**Dual-port 10 Gb/s network adapter for servers**

**Who and why**
- Data-centre operators add two 10 Gb/s Ethernet ports to servers that have a free low-profile PCI Express x8 slot.
- Ports take SFP+ modules or direct-attach cables, changed by hand while the server runs.

**Volume and cost**
- 200,000 a year.
- Mechanical parts, without electronics: at most $5 a card.

**Must fit the slot**
- Low-profile space: 167.65 x 68.9 mm, parts at most 14.47 mm above the board and 2.67 mm below.
- Edge tab 1.57 ±0.13 mm thick.
- Chassis opening takes a bracket 79.2 x 18.42 mm, held by one chassis screw in a 4.42 mm fork.

**Must fit the module**
- Port opening 14.0 x 8.95 mm, ±0.15.
- The module's card is 1.0 mm thick, its middle 2.75 mm over the module's underside. Vertical play is 0.4 mm.
- In with at most 18 N; out, once released, with at most 12.5 N.
- Latched, it holds a 90 N pull. Seated, it takes a 40 N push.
- Release drives the latch 0.65 mm below the module's underside, with 1 to 10 N.
- 100 changes a port.

**Use**
- Link and speed of each port readable from outside.
- Server air: up to 35 °C, 1.5 m/s, along the card toward the bracket.
- No chip above 105 °C; five years without upkeep.
- At most 10 W from the 12 V supply, including two 1 W modules.
- Cooling parts removable for repair without heat.
- At most 110 g; survives 30 g shocks in a shipped server.
- Radiated noise within Class A limits.

**Design reasoning**

**What the slot and the modules ask**

The height limits rule this card: 14.47 mm above the board and 2.67 mm below. The largest hand load is a 90 N pull on a latched module. A 30 g shock on a 90 g card is 0.09 x 30 x 9.81 = 26 N, which bends the board and strains the controller's solder balls. Heat comes mainly from the controller, a bought dual-port chip of 5 W. With two 1 W modules and about 1 W of conversion loss, the card draws about 8 W.

**Ports in front, controller behind**

The two ports fill most of the usable 56 mm between the card's top edge and the edge tab, so the controller cannot sit beside them. It goes behind, and the board becomes 145 mm long.

A double cage with a shared wall would save width, but it leaves no room for lights between the ports. I use two single cages at 23.3 mm pitch. One die then makes 400,000 equal pieces a year, which serves the cost target. The 7.4 mm of bracket between the port windows takes two 2.2 mm light holes, with at least 0.85 mm of metal beside each. Behind each hole a green side-view LED stands at the board's front edge. One of a port's two lights shows link, the other 10 Gb/s. The LED is 1.0 mm high and the hole starts 0.3 mm over the board, so 0.7 mm of its face shows.

**Meeting the module's card**

The connector's slot is 1.3 mm high and starts 2.75 mm over the board, so its middle is at 3.4 mm. The cage floor is 1.3 mm over the board at the mouth and leans 1 degree down toward the rear. At the slot's entrance, 38.4 mm in, the floor is at 1.3 - 0.67 = 0.63 mm and the card's middle at 3.38 mm.

A level floor would also meet the slot. The lean lifts the mouth, so 1.25 mm of flat bracket remains between the window and the bend below it, instead of about 0.65 mm.

**A cage that is also the latch**

A cast housing would need separate springs. Folded strip gives walls, latch and solder tails in one piece. I choose phosphor bronze CuSn8 in spring temper, 0.25 mm thick: it solders well and yields at 620 MPa.

The latch is a tongue in the floor, 5.1 mm wide and 12.5 mm long. It stands 0.53 mm over the floor, more than the module's 0.4 mm of play, so it always presses. Release needs 0.53 + 0.65 = 1.18 mm of travel. Pressed on its crest, 10.8 mm from the root, a plain strip of this size has a rate of 110,000 x 5.1 x 0.25³ / (4 x 10.8³) = 1.74 N/mm. That makes 2.1 N, and 3 x 110,000 x 0.25 x 1.18 / (2 x 10.8²) = 417 MPa at the root. A tongue 2 mm shorter would see about 630 MPa there, right at yield.

A triangular window in the tongue catches the module's post. Beside it 2.1 mm of strip remains, so 90 N gives 90 / (2.1 x 0.25) = 171 MPa in plain tension. Nineteen tails carry the cage's load into the board. Two arms at the rear push a released module off the latch.

**Closing the gap round each mouth**

The bracket's windows clear the cage by 0.7 mm all round. Left open, that ring would radiate. A collar of 0.05 mm phosphor bronze round each mouth carries 15 arched fingers, formed 0.35 mm higher than the window allows. A foam gasket would be cheaper, but the bracket slides over the mouths and would drag it. The metal fingers ramp up from the mouth and take that motion.

**Cooling 5 W under 14.47 mm**

The bare package has 625 mm² of top. At 40 W/m²K it would need 5 / (0.000625 x 40) = 200 K, so it needs more surface. A fan would bring a wearing part into a card that gets no upkeep.

The heat sink is 47.4 x 51.7 x 10.7 mm, and its top is 13.8 mm over the board. It has 12 fins in six rows, less two fins cleared for a pin: 70 fins and about 0.010 m². At a cautious 25 W/m²K the rise is 5 / (0.010 x 25) = 20 K. Fins 0.5 mm taller would save about 1 K, but leave only 0.17 mm under the limit, which the spread in chip and pad height can use up.

Copper would add about 52 g to a 90 g card and break the 110 g limit, so the sink is aluminium 6063. The cost target favours an extrusion with sawn cross-cuts over skived or forged fins.

A silicone pad of 3 W/mK, squeezed from 0.5 to 0.4 mm, adds 5 x 0.0004 / (3 x 0.0004) = 1.7 K.

**Holding the sink so that it can come off**

Glue fails the repair requirement. Screws with a backing plate add parts and work. Two nylon push pins snap through the board and reach 2.4 mm below it, inside the 2.67 mm. Pinching the barbs frees them.

Each pin carries a stainless spring of 0.6 mm wire with three active coils, about 5.9 N/mm. Shortened from 5.9 to 4.2 mm, it presses with 5.9 x 1.7 = 10 N. The pins lie on a diagonal through the chip's centre, so the springs do not tip the sink. It reaches 36 mm behind that centre, and a finger there could tip it, so two rubber bumpers stand 0.1 mm clear of the board under the rear corners.

**Stiffening the board**

A thicker board is barred by the edge tab. A folded steel bar, 1.2 mm thick and 137.7 mm long, stands between the sink and the edge tab on four soldered feet. Its section has about 12 mm⁴, or 2.5 N m² in steel. The board has 68.9 x 1.57³ / 12 = 22 mm⁴, or about 0.5 N m² in glass-epoxy. The bar is therefore some five times as stiff, before the give of its feet.

**Bracket**

The bracket is nickel-plated steel, 0.86 mm thick. Two ears reach under the board and take M2.5 screws from above. Plain sheet would hold under two threads, so each ear has a drawn boss that makes the thread 1.66 mm long. The screws end 2.43 mm below the board.

**Processes at 200,000 a year**

- Cage, collar, bracket and stiffener: progressive dies. Each is one thickness of strip, and the bracket has reliefs where its bends end. Cage and collar are folded round mandrels.
- Heat sink: extruded, sawn, cross-cut, milled and drilled at the pin seats. This asks for tapered fins and an even pitch.
- Board: eight layers, routed, so inside corners are round.
- Pad and label: cut on steel-rule dies.
- Pin springs: coiled and stress-relieved.
- Bought: controller, connectors, LEDs, push pins, bumpers and screws.

**Order of assembly**

1. Solder the controller, connectors and LEDs to the board.
2. Weld a collar to each cage, set the cages over the connectors, add the stiffener and solder.
3. Stick pad and bumpers to the sink, lay it on the chip and press the sprung pins home.
4. Slide the bracket over the mouths and drive two screws.
5. Add the label.

**Check against the brief**

- Card space: to be tested. The board's 145 x 68.9 mm and the 2.43 mm below it fit. The fins' 13.8 mm above leave 0.67 mm for the spread in chip and pad height. Over the board's first 1.6 mm the bracket's rim stands higher, at 15.21 mm, inside the bracket's own 18.42 mm.
- Edge tab, bracket and fork: met at nominal size. 1.57 mm, to be ordered at ±0.13 mm; 79.2 x 18.42 mm; 4.42 mm.
- Port opening: met at nominal size, 14.0 x 8.95 mm between the walls, to be held to ±0.15 mm; only springs reach into it.
- Card in slot: to be tested. With the module on the floor and fully home, only 0.03 mm is free below its card. Lifted by its full 0.4 mm of play, the card meets the slot's upper lip 0.23 mm too high, and the 0.4 mm lead-in must guide it. The tolerances of cage, connector and module must be added up to settle the mouth's height.
- Insertion and withdrawal force: to be tested. The arms push with an estimated 5 N to clear the latch, still to be compared with the grip of contacts and springs; the user draws the module out.
- 90 N pull: to be tested. Plain tension is low, but the pull also straightens the sloping tongue; the bending at its root has to be calculated before release.
- 40 N push: to be tested. The connector's two 1.5 mm pegs alone would see 40 / 3.5 = 11 MPa in shear.
- Latch release: 2.1 N by calculation, within 1 to 10 N; to be tested. The bracket stops the tongue after about 1.6 mm at the crest. A hard press then brings the root to 417 x 1.6 / 1.18 = 565 MPa, only 9% under the yield of 620 MPa, so the spread in window and tongue heights needs working out.
- 100 changes: to be tested. Each release brings the tongue's root to 417 MPa, or 417 / 620 = 67% of yield, so by calculation it does not set. Changing modules in a running server isn't shown: the circuit must limit each port's inrush current.
- Lights: met. Each port has two LEDs behind its two holes, for link and for 10 Gb/s, and 1.0 - 0.3 = 0.7 mm of each face shows.
- Chip temperature: about 35 + 20 + 2 = 57 °C at the lid; to be tested. That leaves 48 K under the 105 °C limit for the rise inside the chip, to be taken from its data sheet.
- Five years without upkeep: to be tested; there is no fan to wear.
- Power: about 8 W against 10 W; to be tested.
- Removable cooling: met. Pinched shut, a barb measures 3.6 - 1.2 = 2.4 mm by 1.8 mm and passes the 3.0 mm hole.
- Mass: about 90 g by estimate; to be weighed.
- 30 g shock: to be tested.
- Class A noise: to be tested. The weak spot is the 5.7 mm under each latch, which has no fingers.
- Cost: not costed; the mechanical parts must be priced against the $5 a card before release. The shared cage die, extruded sink and push pins serve it.

design.py (build123d, millimetres) builds the pieces and their assembly, and ends with product, the parts list, where each made piece names the folder of its shop programs.

FILE: design.py
"""Low-profile PCI Express x8 network adapter with two SFP+ ports.

Card frame: x runs from the board's top edge to its fingers, y from its front edge to the rear, z up from its upper face.
"""
from math import dist, radians, tan

from build123d import *


# Board: PCI Express low-profile card
BOARD_L, BOARD_H, BOARD_T, BOARD_W = 145, 68.9, 1.57, 56.15
STUB_X, FRONT_STUB, KEY_STUB = 64.4, 15, (33.35, 41.35)
EDGE_TAB, KEY_Y, KEY_W, KEY_DEPTH = (45, 96.3), 57.15, 1.9, 8.4
TAB_R, BEVEL, BEVEL_DEPTH, ROUTER_R = 0.5, 20, 1.3, 0.8
TOOLING_AT, TOOLING_D = (59.8, 37.4), 3.2
SCREW_X, SCREW_Y, SCREW_HOLE, SCREW_D, SCREW_L = (5.9, 60.2), 7.5, 2.7, 2.5, 4
SCREW_HEAD_D, SCREW_HEAD_H = 5, 2.1  # ISO 7045
LABEL_AT, LABEL, LABEL_R = (21.7, 142.3), (30, 4.6, 0.1), 0.5

# Cage: SFP, with the mouth at y = 0 and the floor's inside at z = 0; it leans 1 degree, as cages for add-in cards do
PORT_X, MOUTH_Y, MOUTH_Z, CAGE_TILT = (18, 41.3), -5.1, 1.3, 1  # at this height a module's card meets the middle of the connector's slot
CAGE_W, CAGE_H, CAGE_L, CAGE_T, CAGE_R, SLIT = 14, 8.95, 48.8, 0.25, 0.5, 0.3
VENT_D, VENT_PITCH, VENT_ROWS = 2, 9, 4
VENTS = [(x, y + VENT_PITCH * row) for x, y in ((-4, 16.5), (0, 12), (4, 16.5)) for row in range(VENT_ROWS)]
FLOOR_END, FLAP_H, FLAP_SLOT_W, FLAP_SLOT_H = 33.3, 4, 1.5, 0.8
CLASP_Y, CLASP_Z, CLASP_L, CLASP_W = (14.2, 21.6, 31.6), 3.2, 1.8, 1.2  # they hook the flap into the right wall
LANCE_Y, LANCE_Z, LANCE_L, LANCE_W, LANCE_IN = 34, 3.5, 6.5, 1.8, 0.45  # presses on a module's side; slit round instead of sheared
KICK_Z, KICK_TAPER, KICK_TIP, KICK_ANGLE = 4.2, 3, 0.4, 105  # two arms over the connector push a freed module off the latch
TAILS = {-1: (13.6, 31.6, 34.4, 39.1, 41.6, 44.1), 1: (16.6, 26.6, 34.4, 36.6, 39.1, 44.1, 46.6)}  # left and right
FLOOR_TAILS, REAR_TAILS = [(0, 14), (-1.45, 28.6), (3.95, 28.6)], (-4.8, 0, 4.8)  # the first props the latch's root
TAIL_W, TAIL_L, TAIL_HOLE, SHOULDER_W, FLOOR_SHOULDER_W = 0.7, 2, 0.95, 1.4, 2.6
LATCH_W, LATCH_R, LATCH_RISE, LATCH_SWING = 5.1, 1, 0.55, 7.7  # it stands higher than a module's play, so it always presses on the module
LATCH_L = 12.5  # 2 shorter, its root would yield at release
LATCH_LINE = [(0, -0.45), (1.4, LATCH_RISE - CAGE_T / 2), (LATCH_L - 1, -CAGE_T / 2), (LATCH_L, -CAGE_T / 2)]  # middle of the strip
LATCH_WINDOW = [(-1.5, 2.3, 0.25), (1.5, 2.3, 0.25), (1.5, 2.8, 0), (0, 5.8, 0.25), (-1.5, 2.8, 0)]  # takes the SFP latch post, 2.65 x 2.6, from 2.5 behind the mouth
WALL_X, REAR_Y, STRIP_X = (CAGE_W + CAGE_T) / 2, CAGE_L - CAGE_T / 2, LATCH_W / 2 + SLIT
FLAP_X, TAIL_ROOM, NOTCH_X = WALL_X + CAGE_T, SHOULDER_W + 2 * SLIT, -3.5
FOLD = (TAILS[-1][0] + TAIL_ROOM / 2, TAILS[-1][1] - TAIL_ROOM / 2)  # the floor hangs on the left wall between two tails
NOTCHES = [(LATCH_L, FOLD[0]), (FOLD[1], FLOOR_END)]  # where these are cut out of it
FLAT_X, FLAT_Y, FLAT_Z = CAGE_W / 2 - CAGE_R, CAGE_L - CAGE_T - CAGE_R, CAGE_H - CAGE_R  # where the roof's bends begin and end
SKIRT_END = CAGE_L - CAGE_T - 0.05
WALL_END = SKIRT_END - CAGE_T - CAGE_R  # where the arms' bends begin

# Grounding spring: a collar of arched fingers round each mouth, drawn as the bracket's window presses them, 0.35 below their free height
COLLAR_T, COLLAR_BAND, FINGER_GAP, FINGER_R, FINGER_RISE = 0.05, 1.4, 0.25, 1.5, 0.7
FINGER_LINE = [(1, COLLAR_T / 2), (1.6, COLLAR_T / 2), (3.7, FINGER_RISE + COLLAR_T / 2), (9, COLLAR_T / 2)]  # along the cage, off its wall; the tip slides on it
FINGERS_TOP, FINGERS_SIDE = 5, 3
FINGERS_UNDER = 2
CLIPS, CLIP_R, CLIP_GAP = 4, 0.1, 0.1  # each side of the latch they hook round the floor's edge and wipe the module
CLIP_LINE = [(1, COLLAR_T / 2), (COLLAR_T / 2, COLLAR_T / 2), (COLLAR_T / 2, -CAGE_T - COLLAR_T / 2), (1.6, -CAGE_T - 0.12)]
COLLAR_Y = CLIP_R + COLLAR_T  # band and floor stand back by the clips' bend

# Host connector: SFP, 20 contacts
CONNECTOR, CONNECTOR_Y = (11.2, 9.2, 5.4), 38.4
CARD_SLOT, SLOT_Z = (9.4, 6, 1.3), 2.75  # the slot's lower face over the board; an SFP module's card has its middle 2.75 over the cage's floor
PEG_X, PEG_Y, PEG_D, PEG_L, PEG_HOLE = 4.8, 42.5, 1.5, 1, 1.55

# Bracket: PCI Express low profile
BRACKET_T, BRACKET_R, BRACKET_W, BRACKET_L = 0.86, 0.5, 18.42, 79.2
FACE_Y, TAB_X, BRACKET_Z = -1.9, 1.2, 6  # outer face, the screw tab's seat, the middle
TONGUE_W, TONGUE_L = 10.19, 7.27
TAB_L, TAB_SHIFT, FORK_W, FORK_Y, FORK_Z = 11.84, 3.7, 4.42, 6.35, 15.4
DIMPLE_AT, DIMPLE_D, DIMPLE_H = (-10.2, 4.7), 1.4, 0.4
RIM_X, RIM_Y, RELIEF, RELIEF_DEPTH = (8.7, 60), 1.6, 1.2, 0.6
EAR_EDGE, BOSS_H = 3.5, 0.8  # ears under the board, each with a drawn and tapped boss
SHELF_X, EAR_END = (SCREW_X[0] - EAR_EDGE, SCREW_X[1] + EAR_EDGE), SCREW_Y + EAR_EDGE
LIGHT_X, LIGHT_Z, LIGHT_D = (9.9, 13.2), 1.4, 2.2
LED, LED_Y = (2, 1.2, 1), 0.3  # one on the board behind each light hole, and its distance from the front edge
HOLE_X, HOLE_D = 67.5, 4.8
WINDOW_W, WINDOW_H = CAGE_W + 2 * (CAGE_T + FINGER_RISE), CAGE_H + 2 * (CAGE_T + FINGER_RISE)
DIP_W, DIP_H = 5.5, 0.1  # in each window's lower edge: the latch tongue's stop
WINDOW_Z = MOUTH_Z + CAGE_H / 2 - FINGER_LINE[2][0] * tan(radians(CAGE_TILT))
TOP_Z, LOW_Z, TIP_X = BRACKET_Z + BRACKET_W / 2, BRACKET_Z - BRACKET_W / 2, TAB_X + BRACKET_L
RIM_BEND_Z, SHELF_BEND_Z, ROOT_Z = TOP_Z - BRACKET_T - BRACKET_R, BRACKET_R - BOARD_T, LOW_Z + TAB_SHIFT

# Stiffener
BAR_X, BAR_Y, BAR_T, BAR_R, BAR_W, BAR_TOP, BAR_LOW = 51.5, (5.8, 143.5), 1.2, 0.6, 3, 9, 4.5
FOOT_Y = (9, 51.3, 98, 137)
FOOT_W = 3.4
FOOT_PIN, FOOT_L, FOOT_HOLE = 1.8, 2.6, 2.4

# Heat sink, on the controller
CHIP, CHIP_LID, CHIP_BASE, CHIP_H, CHIP_WATTS = 25, 20, 1.6, 2.7, 5
PAD_T, PAD_SQUEEZE, PAD_R = 0.5, 0.1, 1
SINK_X, SINK_Y, SINK_Z, SINK_BASE = 25.3, 45.8, CHIP_H + PAD_T - PAD_SQUEEZE, 2.2
FINS, FIN_PITCH, FIN_H, FIN_ROOT, FIN_TIP = 12, 4.2, 8.5, 1.2, 0.6
ROWS, FIN_L, CROSS_CUT = 6, 5.7, 3.5
SINK_W, SINK_L = (FINS - 1) * FIN_PITCH + FIN_ROOT, ROWS * (FIN_L + CROSS_CUT) - CROSS_CUT
SEAT_W = 8.2
BUMPER_D, BUMPER_H, BUMPER_IN = 6, 3, 4  # under the rear corners, just clear of the board: they stop the sink tipping
PINS = [(43.6, 49.8), (5.8, 73.1)]
CHIP_AT = tuple((a + b) / 2 for a, b in zip(*PINS))
PIN_D, PIN_HOLE, SINK_HOLE = 2.8, 3, 3.2
BARB_D, BARB_W, BARB_L, BARB_SLIT = 3.6, 1.8, 2.4, 1.2  # between its flats the barb closes to less than the hole
HEAD_Z, HEAD_D, HEAD_T, BUTTON_D, BUTTON_H = 9.5, 5.4, 1, 3.3, 1.5
SPRING_D, SPRING_WIRE, SPRING_COILS, SPRING_FREE = 4.6, 0.6, 3, 5.9  # the barb keeps it on the pin
SPRING_L = HEAD_Z - SINK_Z - SINK_BASE

LIFT = BOARD_T + BARB_L  # the board's upper face over the floor

# Outlines, as (u, v) or (u, v, corner radius)
BOARD_EDGE = [
    (0, 0), (STUB_X, 0), (STUB_X, FRONT_STUB), (BOARD_W, FRONT_STUB, ROUTER_R), (BOARD_W, KEY_STUB[0], ROUTER_R),
    (STUB_X, KEY_STUB[0]), (STUB_X, KEY_STUB[1]), (BOARD_W, KEY_STUB[1], 1.8), (BOARD_W, EDGE_TAB[0], 1.8),
    (BOARD_H, EDGE_TAB[0], TAB_R), (BOARD_H, KEY_Y - KEY_W / 2, TAB_R), (BOARD_H - KEY_DEPTH, KEY_Y - KEY_W / 2, 0.9),
    (BOARD_H - KEY_DEPTH, KEY_Y + KEY_W / 2, 0.9), (BOARD_H, KEY_Y + KEY_W / 2, TAB_R), (BOARD_H, EDGE_TAB[1], TAB_R),
    (BOARD_W, EDGE_TAB[1], ROUTER_R), (BOARD_W, BOARD_L), (0, BOARD_L)]
TAPER_X = TIP_X - TONGUE_L - (BRACKET_W - TONGUE_W) / 2
PLATE_EDGE = [  # x, z: from the end of the shelf round the tongue to the end of the rim
    (SHELF_X[1], SHELF_BEND_Z + RELIEF_DEPTH, 0.5), (SHELF_X[1] + RELIEF, SHELF_BEND_Z + RELIEF_DEPTH, 0.5), (SHELF_X[1] + RELIEF, LOW_Z, 2),
    (TAPER_X, LOW_Z, 0.5), (TIP_X - TONGUE_L, BRACKET_Z - TONGUE_W / 2, 0.5), (TIP_X, BRACKET_Z - TONGUE_W / 2, 1.5),
    (TIP_X, BRACKET_Z + TONGUE_W / 2, 1.5), (TIP_X - TONGUE_L, BRACKET_Z + TONGUE_W / 2, 0.5), (TAPER_X, TOP_Z, 0.5),
    (RIM_X[1] + RELIEF, TOP_Z, 0.5), (RIM_X[1] + RELIEF, RIM_BEND_Z - RELIEF_DEPTH, 0.5), (RIM_X[1], RIM_BEND_Z - RELIEF_DEPTH, 0.5)]
WINDOW_EDGE = [(side * w / 2, WINDOW_Z + z, r) for side in (-1, 1) for w, z, r in (  # x from the port's middle, z
    (WINDOW_W, WINDOW_H / 2, 0.5), (WINDOW_W, -WINDOW_H / 2, 0.5), (DIP_W + 2 * DIP_H, -WINDOW_H / 2, 0), (DIP_W, -WINDOW_H / 2 - DIP_H, 0))[::-side]]
NECK_EDGE = [(RIM_X[0], RIM_BEND_Z - RELIEF_DEPTH, 0.5), (RIM_X[0] - RELIEF, RIM_BEND_Z - RELIEF_DEPTH, 0.5), (RIM_X[0] - RELIEF, TOP_Z, 1.2)]
TAB_EDGE = [  # y, z: from the top of the root round the fork
    (FACE_Y - RELIEF, TOP_Z, 0.5), (FACE_Y - RELIEF, TOP_Z + TAB_SHIFT, 1.3),
    (FACE_Y - FORK_Y + FORK_W / 2, TOP_Z + TAB_SHIFT, 1.3), (FACE_Y - FORK_Y + FORK_W / 2, FORK_Z - FORK_W / 2, 2.2),
    (FACE_Y - FORK_Y - FORK_W / 2, FORK_Z - FORK_W / 2, 2.2), (FACE_Y - FORK_Y - FORK_W / 2, TOP_Z + TAB_SHIFT, 1),
    (FACE_Y - TAB_L, TOP_Z + TAB_SHIFT, 1.9), (FACE_Y - TAB_L, ROOT_Z, 1.9)]
SHELF_EDGE = [  # x, y: round the two ears
    (SHELF_X[0], EAR_END, 2), (SCREW_X[0] + EAR_EDGE, EAR_END, 2), (SCREW_X[0] + EAR_EDGE, RIM_Y, 1),
    (SCREW_X[1] - EAR_EDGE, RIM_Y, 1), (SCREW_X[1] - EAR_EDGE, EAR_END, 2), (SHELF_X[1], EAR_END, 2)]
BAR_EDGE = [  # y, z: the web's lower edge with its feet
    (BAR_Y[0], BAR_LOW, 0.4),
    *[(y + side * w / 2, z, r) for y in FOOT_Y for side in (-1, 1)
      for w, z, r in ((FOOT_W, BAR_LOW, 0.8), (FOOT_W, 0, 0.4), (FOOT_PIN, 0, 0), (FOOT_PIN, -FOOT_L, 0.6))[::-side]],
    (BAR_Y[1], BAR_LOW, 0.4)]
SKIRT_EDGE = [  # y, z: behind the floor the side walls reach down to the board and back to the rear wall
    (FLOOR_END + SLIT, -CAGE_T), (SKIRT_END, -CAGE_T), (SKIRT_END, KICK_Z - SLIT), (WALL_END, KICK_Z - SLIT), (WALL_END, CAGE_R), (FLOOR_END + SLIT, CAGE_R)]
KICK_CORNER = WALL_END + (CAGE_R + CAGE_T / 2) * tan(radians(KICK_ANGLE / 2))
KICK_LINE = [(WALL_X, WALL_END - 1), (WALL_X, KICK_CORNER), (KICK_TIP, KICK_CORNER - (WALL_X - KICK_TIP) * tan(radians(KICK_ANGLE - 90)))]  # x, y
CLASP_LINE, LANCE_LINE = ([(0, 0), (0.4, 0), tip] for tip in ((CLASP_L, CAGE_T), (LANCE_L, LANCE_IN)))  # from the root, and inward

CAGE_HOLES = [(side * WALL_X, y) for side, row in TAILS.items() for y in row] + [(x, REAR_Y) for x in REAR_TAILS] + FLOOR_TAILS
BRACKET_HOLES = [(x + dx, LIGHT_Z, LIGHT_D) for x in PORT_X for dx in LIGHT_X] + [(HOLE_X, BRACKET_Z, HOLE_D)]
FIN_X = [(k - (FINS - 1) / 2) * FIN_PITCH for k in range(FINS)]
SINK_SECTION = [(-SINK_W / 2, 0), *[(x + side * w / 2, z) for x in FIN_X for side in (-1, 1)
                                    for w, z in ((FIN_ROOT, SINK_BASE), (FIN_TIP, SINK_BASE + FIN_H))[::-side]], (SINK_W / 2, 0)]
SINK_PINS = [(x - SINK_X, y - SINK_Y) for x, y in PINS]
CUT_Y = [FIN_L + CROSS_CUT / 2 + row * (FIN_L + CROSS_CUT) for row in range(ROWS - 1)]
SEATS = [(FIN_X[-3:-1], 0, CUT_Y[0]), (FIN_X[:3], SINK_PINS[1][1] - SEAT_W / 2, SINK_PINS[1][1] + SEAT_W / 2)]  # fins cut away: from, to


def outline(corners):
    """A face from its corners, each rounded by its own radius."""
    with BuildSketch() as face:
        with BuildLine():
            Polyline([corner[:2] for corner in corners], close=True)
        make_face()
        for u, v, radius in (corner for corner in corners if any(corner[2:])):
            fillet(face.vertices().sort_by_distance((u, v, 0))[0], radius)
    return face.sketch


def bent(line, thickness, radius):
    """The section of a bent strip, from its middle line and its inner radius."""
    with BuildLine() as middle:
        FilletPolyline(line, radius=radius + thickness / 2)
    left, right = (middle.wire().offset_2d(thickness / 2, side=side, closed=False) for side in (Side.LEFT, Side.RIGHT))
    with BuildSketch() as section:
        with BuildLine():
            add([left, right])
            for end in (0, 1):
                Line(*(wire.vertices().sort_by_distance(middle.wire() @ end)[0] for wire in (left, right)))
        make_face()
    return section.sketch


def board_under(along):
    """The board's face as the cage sees it: deeper toward the mouth."""
    return along * tan(radians(CAGE_TILT)) - MOUTH_Z


def tail(middle, along):
    """A cage tail under a wall; its shoulder stands on the board."""
    board = board_under(along)
    half = [(SHOULDER_W, CAGE_R), (SHOULDER_W, board), (TAIL_W, board), (TAIL_W, board - TAIL_L + 0.4), (TAIL_W / 2, board - TAIL_L)]
    return [(middle + side * w / 2, z) for side in (-1, 1) for w, z in half[::-side]]


def floor_tail(along):
    """The middle line of a tail that is bent down out of the floor, from its root 1 ahead of its hole."""
    return [(0, 0), (1, 0), (1, board_under(along) - TAIL_L + CAGE_T / 2)]


def opening(line):
    """The length of the opening that a bent tongue leaves in the sheet."""
    return sum(map(dist, line, line[1:])) + SLIT


def fingers(span, count, gap):
    """Pitch and width of the fingers on one flat of the collar."""
    pitch = (span + gap) / count
    return pitch, pitch - gap


def make_board():
    with BuildPart() as board:
        with BuildSketch():
            add(outline(BOARD_EDGE))
            with Locations([(x, SCREW_Y) for x in SCREW_X]):
                Circle(SCREW_HOLE / 2, mode=Mode.SUBTRACT)
            with Locations(TOOLING_AT):
                Circle(TOOLING_D / 2, mode=Mode.SUBTRACT)
            with Locations(PINS):
                Circle(PIN_HOLE / 2, mode=Mode.SUBTRACT)
            with Locations([(BAR_X, y) for y in FOOT_Y]):
                Circle(FOOT_HOLE / 2, mode=Mode.SUBTRACT)
            with Locations([(x, MOUTH_Y) for x in PORT_X]):
                with Locations(CAGE_HOLES):
                    Circle(TAIL_HOLE / 2, mode=Mode.SUBTRACT)
                with Locations((-PEG_X, PEG_Y), (PEG_X, PEG_Y)):
                    Circle(PEG_HOLE / 2, mode=Mode.SUBTRACT)
        extrude(amount=BOARD_T)
        with BuildSketch(Plane.XZ) as bevels:
            drop = BEVEL_DEPTH * tan(radians(BEVEL))
            for z, way in ((0, 1), (BOARD_T, -1)):
                add(outline([(BOARD_H - BEVEL_DEPTH, z), (BOARD_H, z), (BOARD_H, z + way * drop)]))
        extrude(bevels.sketch, amount=BOARD_L, dir=(0, 1, 0), mode=Mode.SUBTRACT)
    return board.part

def make_cage():
    t, r = CAGE_T, CAGE_R
    roof, floor = CAGE_H + t / 2, -t / 2
    tongues = [  # root, the way along, the way inward, middle line, width
        *[((FLAP_X, y, CLASP_Z), (0, 0, -1), (-1, 0, 0), CLASP_LINE, CLASP_W) for y in CLASP_Y],
        *[((side * WALL_X, LANCE_Y, LANCE_Z), (0, 1, 0), (-side, 0, 0), LANCE_LINE, LANCE_W) for side in (-1, 1)],
        *[((x, y - 1, floor), (0, 1, 0), (0, 0, 1), floor_tail(y), FLOOR_SHOULDER_W) for x, y in FLOOR_TAILS]]
    with BuildPart() as cage:
        # the floor folds from the left wall and laps the right one with a flap; at the mouth each wall turns in a strip of it
        for start, end, line in ((LATCH_L, FLOOR_END, [(-WALL_X, 1), (-WALL_X, floor), (FLAP_X, floor), (FLAP_X, FLAP_H)]),
                                 *[(0, LATCH_L - SLIT, [(side * WALL_X, 1), (side * WALL_X, floor), (side * STRIP_X, floor)]) for side in (-1, 1)]):
            with BuildSketch(Plane.XZ.offset(-start)):
                add(bent(line, t, r))
            extrude(amount=end - start, dir=(0, 1, 0))
        Box(2 * FLAT_X, 2 * COLLAR_Y, 1, mode=Mode.SUBTRACT)
        for start, end in NOTCHES:
            with Locations((NOTCH_X, start, r)):
                Box(CAGE_W, end - start, 1, align=(Align.MAX, Align.MIN, Align.MAX), mode=Mode.SUBTRACT)
        with Locations([(FLAT_X, y, FLAP_SLOT_H) for y in TAILS[1][:2]]):  # two right tails pass through the flap's bend and take the latch's pull
            Box(2, FLAP_SLOT_W, 2, align=(Align.MIN, Align.CENTER, Align.MAX), mode=Mode.SUBTRACT)
        # side walls and roof
        with BuildSketch(Plane.XZ):
            add(bent([(WALL_X, r), (WALL_X, roof), (-WALL_X, roof), (-WALL_X, r)], t, r))
        extrude(amount=WALL_END, dir=(0, 1, 0))
        for side, row in TAILS.items():
            with BuildSketch(Plane.YZ.offset(side * WALL_X)):
                add([outline(SKIRT_EDGE), *[outline(tail(y, y)) for y in row]])
            extrude(amount=t / 2, both=True)
        with Locations([(WALL_X, y, CLASP_Z) for y in CLASP_Y]):  # each clasp stands on the sill of a window
            Box(t, CLASP_W + 2 * SLIT, CLASP_L + 0.05, align=(Align.CENTER, Align.CENTER, Align.MAX), mode=Mode.SUBTRACT)
        # kick-out arms, tapered
        with BuildSketch(Plane.XY.offset(KICK_Z)):
            add([bent([(side * x, y) for x, y in KICK_LINE], t, r) for side in (-1, 1)])
        extrude(amount=FLAT_Z - SLIT - KICK_Z, dir=(0, 0, 1))
        with BuildSketch(Plane.XZ.offset(-FLOOR_END)):
            add(outline([(SLIT - FLAT_X, KICK_Z), (FLAT_X - SLIT, KICK_Z), (0, KICK_Z + KICK_TAPER)]))
        extrude(amount=CAGE_L - FLOOR_END, dir=(0, 1, 0), mode=Mode.SUBTRACT)
        # rear wall, which covers the ends of the side walls
        with BuildSketch(Plane.YZ):
            add(bent([(WALL_END - 1, roof), (REAR_Y, roof), (REAR_Y, r)], t, r))
        extrude(amount=FLAT_X, both=True)
        with BuildSketch(Plane.XZ.offset(-REAR_Y)):
            with Locations((0, -t)):
                Rectangle(CAGE_W + 2 * t, FLAT_Z - SLIT + t, align=(Align.CENTER, Align.MIN))
            add([outline(tail(x, REAR_Y)) for x in REAR_TAILS])
        extrude(amount=t / 2, both=True)
        # clasps, side lances and floor tails, each slit out of its sheet and bent
        for root, along, inward, line, width in tongues:
            plane = Plane(root, x_dir=along, z_dir=Vector(along).cross(Vector(inward)))
            with Locations(plane):
                Box(opening(line), t, width + 2 * SLIT, align=(Align.MIN, Align.CENTER, Align.CENTER), mode=Mode.SUBTRACT)
            with BuildSketch(plane):
                add(bent(line, t, r))
            extrude(amount=width / 2, both=True)
        with Locations([(x + side * FLOOR_SHOULDER_W / 2, y, board_under(y)) for x, y in FLOOR_TAILS for side in (-1, 1)]):  # the floor's shoulders
            Box(FLOOR_SHOULDER_W - TAIL_W, 1, 2 * TAIL_L, align=(Align.CENTER, Align.CENTER, Align.MAX), mode=Mode.SUBTRACT)
        # latch tongue
        with BuildSketch(Plane.YZ):
            add(bent(LATCH_LINE, t, LATCH_R))
        extrude(amount=LATCH_W / 2, both=True)
        with BuildSketch():
            add(outline(LATCH_WINDOW))
        extrude(amount=1, both=True, mode=Mode.SUBTRACT)
        # vents
        with BuildSketch(Plane.XY.offset(roof)):
            with Locations(VENTS):
                Circle(VENT_D / 2)
        extrude(amount=t, both=True, mode=Mode.SUBTRACT)
    return cage.part


def make_grounding_spring():
    out = CAGE_T + COLLAR_T / 2
    x, top = CAGE_W / 2 + out, CAGE_H + out
    finger, clip = bent(FINGER_LINE, COLLAR_T, FINGER_R), bent(CLIP_LINE, COLLAR_T, CLIP_R)
    flats = [  # the middle of each flat, its outward direction, its width, and the section, count and gap of its strips
        ((0, 0, CAGE_H + CAGE_T), (0, 0, 1), 2 * FLAT_X, finger, FINGERS_TOP, FINGER_GAP),
        *[((side * (CAGE_W / 2 + CAGE_T), 0, CAGE_H / 2), (side, 0, 0), FLAT_Z - CAGE_R, finger, FINGERS_SIDE, FINGER_GAP) for side in (-1, 1)],
        *[((side * (FLAT_X + STRIP_X) / 2, 0, -CAGE_T), (0, 0, -1), FLAT_X - STRIP_X, *strips) for side in (-1, 1)
          for strips in ((finger, FINGERS_UNDER, FINGER_GAP), (clip, CLIPS, CLIP_GAP))]]
    with BuildPart() as collar:
        with BuildSketch(Plane.XZ.offset(-COLLAR_Y)):
            add(bent([(-STRIP_X, -out), (-x, -out), (-x, top), (x, top), (x, -out), (STRIP_X, -out)], COLLAR_T, CAGE_R + CAGE_T))
        extrude(amount=COLLAR_BAND - COLLAR_Y, dir=(0, 1, 0))
        for middle, outward, span, section, count, gap in flats:
            pitch, width = fingers(span, count, gap)
            across = Plane(middle, x_dir=(0, 1, 0), z_dir=Vector(0, 1, 0).cross(Vector(outward)))
            with BuildSketch(*[across.offset((k - (count - 1) / 2) * pitch) for k in range(count)]):
                add(section)
            extrude(amount=width / 2, both=True)
    return collar.part


def make_host_connector():
    with BuildPart() as connector:
        with Locations((0, CONNECTOR_Y)):
            Box(*CONNECTOR, align=(Align.CENTER, Align.MIN, Align.MIN))
        with Locations((0, CONNECTOR_Y, SLOT_Z)):
            Box(*CARD_SLOT, align=(Align.CENTER, Align.MIN, Align.MIN), mode=Mode.SUBTRACT)
        chamfer(connector.faces().sort_by(Axis.Y)[0].inner_wires()[0].edges(), 0.4)
        with Locations((-PEG_X, PEG_Y), (PEG_X, PEG_Y)):
            Cylinder(PEG_D / 2, PEG_L, align=(Align.CENTER, Align.CENTER, Align.MAX))
    return connector.part


def make_light():
    with BuildPart() as light:
        Box(*LED, align=(Align.CENTER, Align.MIN, Align.MIN))
    return light.part


def make_bracket():
    t, r = BRACKET_T, BRACKET_R
    middle, root_x, bend_y = FACE_Y + t / 2, TAB_X + r, FACE_Y + t + r
    window = outline(WINDOW_EDGE)
    with BuildPart() as bracket:
        with BuildSketch(Plane.XZ.offset(-FACE_Y)):
            add(outline([(SHELF_X[1], SHELF_BEND_Z), *PLATE_EDGE, (RIM_X[1], RIM_BEND_Z), (RIM_X[0], RIM_BEND_Z), *NECK_EDGE,
                         (root_x, TOP_Z), (root_x, ROOT_Z), (SHELF_X[0], ROOT_Z, 0.5), (SHELF_X[0], SHELF_BEND_Z)]))
            with Locations([(x, 0) for x in PORT_X]):
                add(window, mode=Mode.SUBTRACT)
            for x, z, d in BRACKET_HOLES:
                with Locations((x, z)):
                    Circle(d / 2, mode=Mode.SUBTRACT)
        extrude(amount=t, dir=(0, 1, 0))
        # forked screw tab, bent outward
        with BuildSketch(Plane.XY.offset(ROOT_Z)):
            add(bent([(root_x + 0.5, middle), (TAB_X - t / 2, middle), (TAB_X - t / 2, FACE_Y - 0.6)], t, r))
        extrude(amount=TOP_Z - ROOT_Z, dir=(0, 0, 1))
        with BuildSketch(Plane.YZ.offset(TAB_X)):
            add(outline([(FACE_Y - r, TOP_Z), *TAB_EDGE, (FACE_Y - r, ROOT_Z)]))
        extrude(amount=t, dir=(-1, 0, 0))
        for x, mode in ((TAB_X, Mode.ADD), (TAB_X - t, Mode.SUBTRACT)):
            with Locations(Plane((x, *DIMPLE_AT), z_dir=(1, 0, 0))):
                Cone(DIMPLE_D / 2 + DIMPLE_H, DIMPLE_D / 2, DIMPLE_H, align=(Align.CENTER, Align.CENTER, Align.MIN), mode=mode)
        # rim along the top, and the shelf under the board with its two ears
        for (left, right), start, z in ((RIM_X, RIM_BEND_Z - 0.1, TOP_Z - t / 2), (SHELF_X, SHELF_BEND_Z + 0.1, -BOARD_T - t / 2)):
            with BuildSketch(Plane.YZ.offset(left)):
                add(bent([(middle, start), (middle, z), (RIM_Y, z)], t, r))
            extrude(amount=right - left, dir=(1, 0, 0))
        with BuildSketch(Plane.XY.offset(-BOARD_T)):
            add(outline([(SHELF_X[0], bend_y), *SHELF_EDGE, (SHELF_X[1], bend_y)]))
        extrude(amount=t, dir=(0, 0, -1))
        with Locations([(x, SCREW_Y, -BOARD_T) for x in SCREW_X]):
            Cylinder((SCREW_D + t) / 2, t + BOSS_H, align=(Align.CENTER, Align.CENTER, Align.MAX))
            Hole(SCREW_D / 2, t + BOSS_H)
    return bracket.part


def make_stiffener():
    bend_z, top = BAR_TOP - BAR_T - BAR_R, BAR_TOP - BAR_T / 2
    with BuildPart() as bar:
        with BuildSketch(Plane.YZ):
            add(outline([(BAR_Y[0], bend_z), *BAR_EDGE, (BAR_Y[1], bend_z)]))
        extrude(amount=BAR_T / 2, both=True)
        with BuildSketch(Plane.XZ.offset(-BAR_Y[0])):
            add(bent([(0, bend_z - 1), (0, top), (BAR_W - BAR_T / 2, top)], BAR_T, BAR_R))
        extrude(amount=BAR_Y[1] - BAR_Y[0], dir=(0, 1, 0))
    return bar.part


def make_heat_sink():
    with BuildPart() as sink:
        with BuildSketch(Plane.XZ):
            add(outline(SINK_SECTION))
        extrude(amount=SINK_L, dir=(0, 1, 0))
        with BuildSketch(Plane.XY.offset(SINK_BASE)):
            with Locations([(0, y) for y in CUT_Y]):
                Rectangle(SINK_W + 1, CROSS_CUT)
            for fins, start, end in SEATS:
                with Locations([(x, (start + end) / 2) for x in fins]):
                    Rectangle(2 * FIN_ROOT, end - start)
        extrude(amount=FIN_H, mode=Mode.SUBTRACT)
        with Locations([(x, y, SINK_BASE) for x, y in SINK_PINS]):
            Hole(SINK_HOLE / 2, SINK_BASE)
    return sink.part


def make_controller():
    with BuildPart() as chip:
        for size, height in ((CHIP, CHIP_BASE), (CHIP_LID, CHIP_H)):
            with BuildSketch():
                Rectangle(size, size)
            extrude(amount=height)
    return chip.part


def make_thermal_pad():
    with BuildPart() as pad:
        with BuildSketch():
            RectangleRounded(CHIP_LID, CHIP_LID, PAD_R)
        extrude(amount=PAD_T)
    return pad.part


def make_label():
    with BuildPart() as label:
        with BuildSketch():
            RectangleRounded(*LABEL[:2], LABEL_R)
        extrude(amount=LABEL[2])
    return label.part


def make_push_pin():
    flange, tip = HEAD_Z + HEAD_T, -BOARD_T - BARB_L
    with BuildPart() as pin:
        with BuildSketch(Plane.XZ):
            add(outline([(0, tip), (1, tip), (BARB_D / 2, -BOARD_T - 0.4), (BARB_D / 2, -BOARD_T), (PIN_D / 2, -BOARD_T),
                         (PIN_D / 2, HEAD_Z), (HEAD_D / 2, HEAD_Z), (HEAD_D / 2, flange, 0.4), (BUTTON_D / 2, flange),
                         (BUTTON_D / 2, flange + BUTTON_H, 0.4), (0, flange + BUTTON_H)]))
        revolve()
        with Locations((0, 0, tip)):
            Box(BARB_SLIT, BARB_D, SINK_Z - tip, align=(Align.CENTER, Align.CENTER, Align.MIN), mode=Mode.SUBTRACT)
        with Locations([(0, side * (BARB_W + BARB_D) / 2, tip) for side in (-1, 1)]):  # the barb's flats
            Box(BARB_D, BARB_D, BARB_L, align=(Align.CENTER, Align.CENTER, Align.MIN), mode=Mode.SUBTRACT)
    return pin.part


def make_pin_spring():
    with BuildPart() as spring:
        with BuildSketch():
            Circle(SPRING_D / 2)
            Circle(SPRING_D / 2 - SPRING_WIRE, mode=Mode.SUBTRACT)
        extrude(amount=SPRING_L)
    return spring.part


def make_bumper():
    with BuildPart() as bumper:
        Cone(BUMPER_D / 2 - 0.5, BUMPER_D / 2, BUMPER_H, align=(Align.CENTER, Align.CENTER, Align.MAX))
    return bumper.part


def make_screw():
    with BuildPart() as screw:
        with BuildSketch(Plane.XZ):
            add(outline([(0, -SCREW_L), (SCREW_D / 2, -SCREW_L), (SCREW_D / 2, 0), (SCREW_HEAD_D / 2, 0),
                         (SCREW_HEAD_D / 2, SCREW_HEAD_H, 1.1), (0, SCREW_HEAD_H)]))
        revolve()
        with Locations((0, 0, SCREW_HEAD_H)):
            for turn in (0, 90):
                Box(2.7, 0.6, 2.6, rotation=(0, 0, turn), mode=Mode.SUBTRACT)
    return screw.part


if __name__ == "__main__":
    card = Location((0, 0, LIFT))
    ports = [card * Location((x, MOUTH_Y, MOUTH_Z), (-CAGE_TILT, 0, 0)) for x in PORT_X]
    cage, collar, connector, light = make_cage(), make_grounding_spring(), make_host_connector(), make_light()
    pin, spring, bumper, screw = make_push_pin(), make_pin_spring(), make_bumper(), make_screw()
    assembly = Compound(children=[
        card * Location((0, 0, -BOARD_T)) * make_board(),  # Board-1
        card * Location(CHIP_AT) * make_controller(),  # Controller-1
        *[card * Location((x, MOUTH_Y)) * connector for x in PORT_X],  # Host connector
        *[card * Location((x + dx, LED_Y)) * light for x in PORT_X for dx in LIGHT_X],  # Light
        *[port * cage for port in ports],  # Cage
        *[port * collar for port in ports],  # Grounding spring
        card * Location((BAR_X, 0)) * make_stiffener(),  # Stiffener-1
        card * Location((*CHIP_AT, SINK_Z - PAD_T)) * make_thermal_pad(),  # Thermal pad-1
        card * Location((SINK_X, SINK_Y, SINK_Z)) * make_heat_sink(),  # Heat sink-1
        *[card * Location((SINK_X + side * (SINK_W / 2 - BUMPER_IN), SINK_Y + SINK_L - BUMPER_IN, SINK_Z)) * bumper for side in (-1, 1)],  # Bumper
        *[card * Location((x, y, SINK_Z + SINK_BASE)) * spring for x, y in PINS],  # Pin spring
        *[card * Location(at) * pin for at in PINS],  # Push pin
        card * make_bracket(),  # Bracket-1
        *[card * Location((x, SCREW_Y)) * screw for x in SCREW_X],  # Screw
        card * Location(LABEL_AT) * make_label(),  # Label-1
    ])

    PAIR, UP, FRONT = (1, 2), [0, 0, 1], [0, -1, 0]
    LIGHTS = [f"Light-{n}" for n in range(1, 5)]

    product = {
        "name": "Dual-port SFP+ 10 Gb/s network adapter",
        "yearly": 200000,

        "pieces": {
            "Board": {"folder": "board", "material": "FR4", "finish": "green plastic"},
            "Controller": {"bought": f"dual 10 Gb/s Ethernet controller chip, FCBGA {CHIP} x {CHIP}, {CHIP_WATTS} W", "finish": "nickel", "grams": 5},
            "Host connector": {"bought": "SFP+ host connector, 20 contacts, 3.3 V 0.5 A", "finish": "black plastic", "grams": 0.8},
            "Light": {"bought": f"side-view LED, green, {LED[0]} x {LED[1]} x {LED[2]}", "finish": "white plastic", "grams": 0.01},
            "Cage": {"folder": "cage", "material": "phosphor bronze", "finish": "tin"},  # CuSn8 in spring temper, which yields at 620 MPa
            "Grounding spring": {"folder": "grounding_spring", "material": "phosphor bronze", "finish": "nickel", "flexible": True},  # the same temper
            "Stiffener": {"folder": "stiffener", "material": "steel DC01", "finish": "tin"},
            "Thermal pad": {"folder": "thermal_pad", "material": "silicone", "finish": "grey rubber"},  # a ceramic-filled gap pad of 3 W/mK
            "Heat sink": {"folder": "heat_sink", "material": "aluminium 6063-T6", "finish": "aluminium"},
            "Bumper": {"bought": f"FOOT {BUMPER_D}x{BUMPER_H}"},
            "Pin spring": {"folder": "pin_spring", "material": "stainless steel 304", "finish": "stainless steel"},
            "Push pin": {"bought": "heat sink push pin 3 x 11, nylon", "material": "PA6", "finish": "black plastic", "flexible": True, "grams": 0.12},
            "Bracket": {"folder": "bracket", "material": "steel DC01", "finish": "nickel"},
            "Screw": {"bought": f"ISO7045 M{SCREW_D}x{SCREW_L}"},  # bought with a nylon locking patch
            "Label": {"folder": "label", "material": "PET", "finish": "white plastic"},
        },
        "bodies": {"card": ["Board-1"]},
        "joins": [
            ["Controller-1", "Board-1", "solder"], ["Stiffener-1", "Board-1", "solder"],
            *[[copy, "Board-1", "solder"] for copy in LIGHTS],
            *[[f"{piece}-{n}", "Board-1", "solder"] for piece in ("Host connector", "Cage") for n in PAIR],
            *[[f"Grounding spring-{n}", f"Cage-{n}", "weld"] for n in PAIR],  # laser spots through the band
            *[[f"Push pin-{n}", "Board-1", "snap"] for n in PAIR],
            *[[copy, "Heat sink-1", "glue"] for copy in ("Thermal pad-1", "Bumper-1", "Bumper-2")], ["Label-1", "Board-1", "glue"],  # all self-adhesive
        ],
        "limbs": [{"name": f"latch {n}", "of": f"Cage-{n}", "box": [[-(LATCH_W + SLIT) / 2, -1, -1], [(LATCH_W + SLIT) / 2, LATCH_L, 1]],
                   "at": list((port * Location((0, LATCH_L, -CAGE_T / 2))).position), "axis": [1, 0, 0], "range": [0, LATCH_SWING]}
                  for n, port in zip(PAIR, ports)],
        "stops": [{"joint": f"latch {n}", "at": LATCH_SWING, "between": [f"latch {n}", "Bracket-1"]} for n in PAIR],
        "order": [
            {"put": ["Board-1"]},
            {"put": ["Controller-1", "Host connector-1", "Host connector-2", *LIGHTS], "from": UP, "travel": 10},
            *[step for n in PAIR for step in (
                {"group": f"port {n}", "steps": [{"put": [f"Cage-{n}"]}, {"put": [f"Grounding spring-{n}"], "from": list(-ports[0].y_axis.direction), "travel": 12}]},
                {"put": [f"@port {n}"], "from": UP, "travel": 15})],
            {"put": ["Stiffener-1"], "from": UP, "travel": 15},
            {"group": "sink", "steps": [{"put": ["Heat sink-1"]}, {"put": ["Thermal pad-1", "Bumper-1", "Bumper-2"], "from": [0, 0, -1], "travel": 5}]},
            {"put": ["@sink"], "from": UP, "travel": 15},
            *[step for n in PAIR for step in (
                {"group": f"pin {n}", "steps": [{"put": [f"Pin spring-{n}"]}, {"put": [f"Push pin-{n}"], "from": UP, "travel": 15}]},
                {"put": [f"@pin {n}"], "from": UP, "travel": 22})],
            {"put": ["Bracket-1"], "from": FRONT, "travel": 20},
            {"put": ["Screw-1", "Screw-2"], "from": UP, "travel": 22},
            {"put": ["Label-1"], "from": UP, "travel": 15},
        ],
        "show": [
            *[{"move": {f"latch {n}": angle}, "seconds": 1} for n in PAIR for angle in (LATCH_SWING, 0)],
            {"light": True, "seconds": 2},
        ],
        "stands": False, "mounted": ["Bracket-1"], "part_of": "server",  # the slot holds the edge tab as well
        "spec": {
            "mates": [["Board-1", "PCIe card"], ["Bracket-1", "PCIe bracket"], ["Cage-1", "SFP cage"]],
            "swap": {"pull": [-1, 0, 0], "grip": "Bracket-1", "tools": True},  # the server's own screw holds the fork
            "air": {"in": [0, 1, 0], "watts": 8, "rise": 12, "m_s": 1.5, "inlet": 35},
            "loads": [{"on": "Cage-1", "newtons": 90, "way": FRONT, "at": list((ports[0] * Location((0, LATCH_WINDOW[0][1], 0))).position)},  # a pull on a latched module, in either port
                      {"on": "Host connector-1", "newtons": 40, "way": [0, 1, 0]}],  # a module pushed in
            "volts": 12, "watts": 8, "grams": 90,
        },
    }
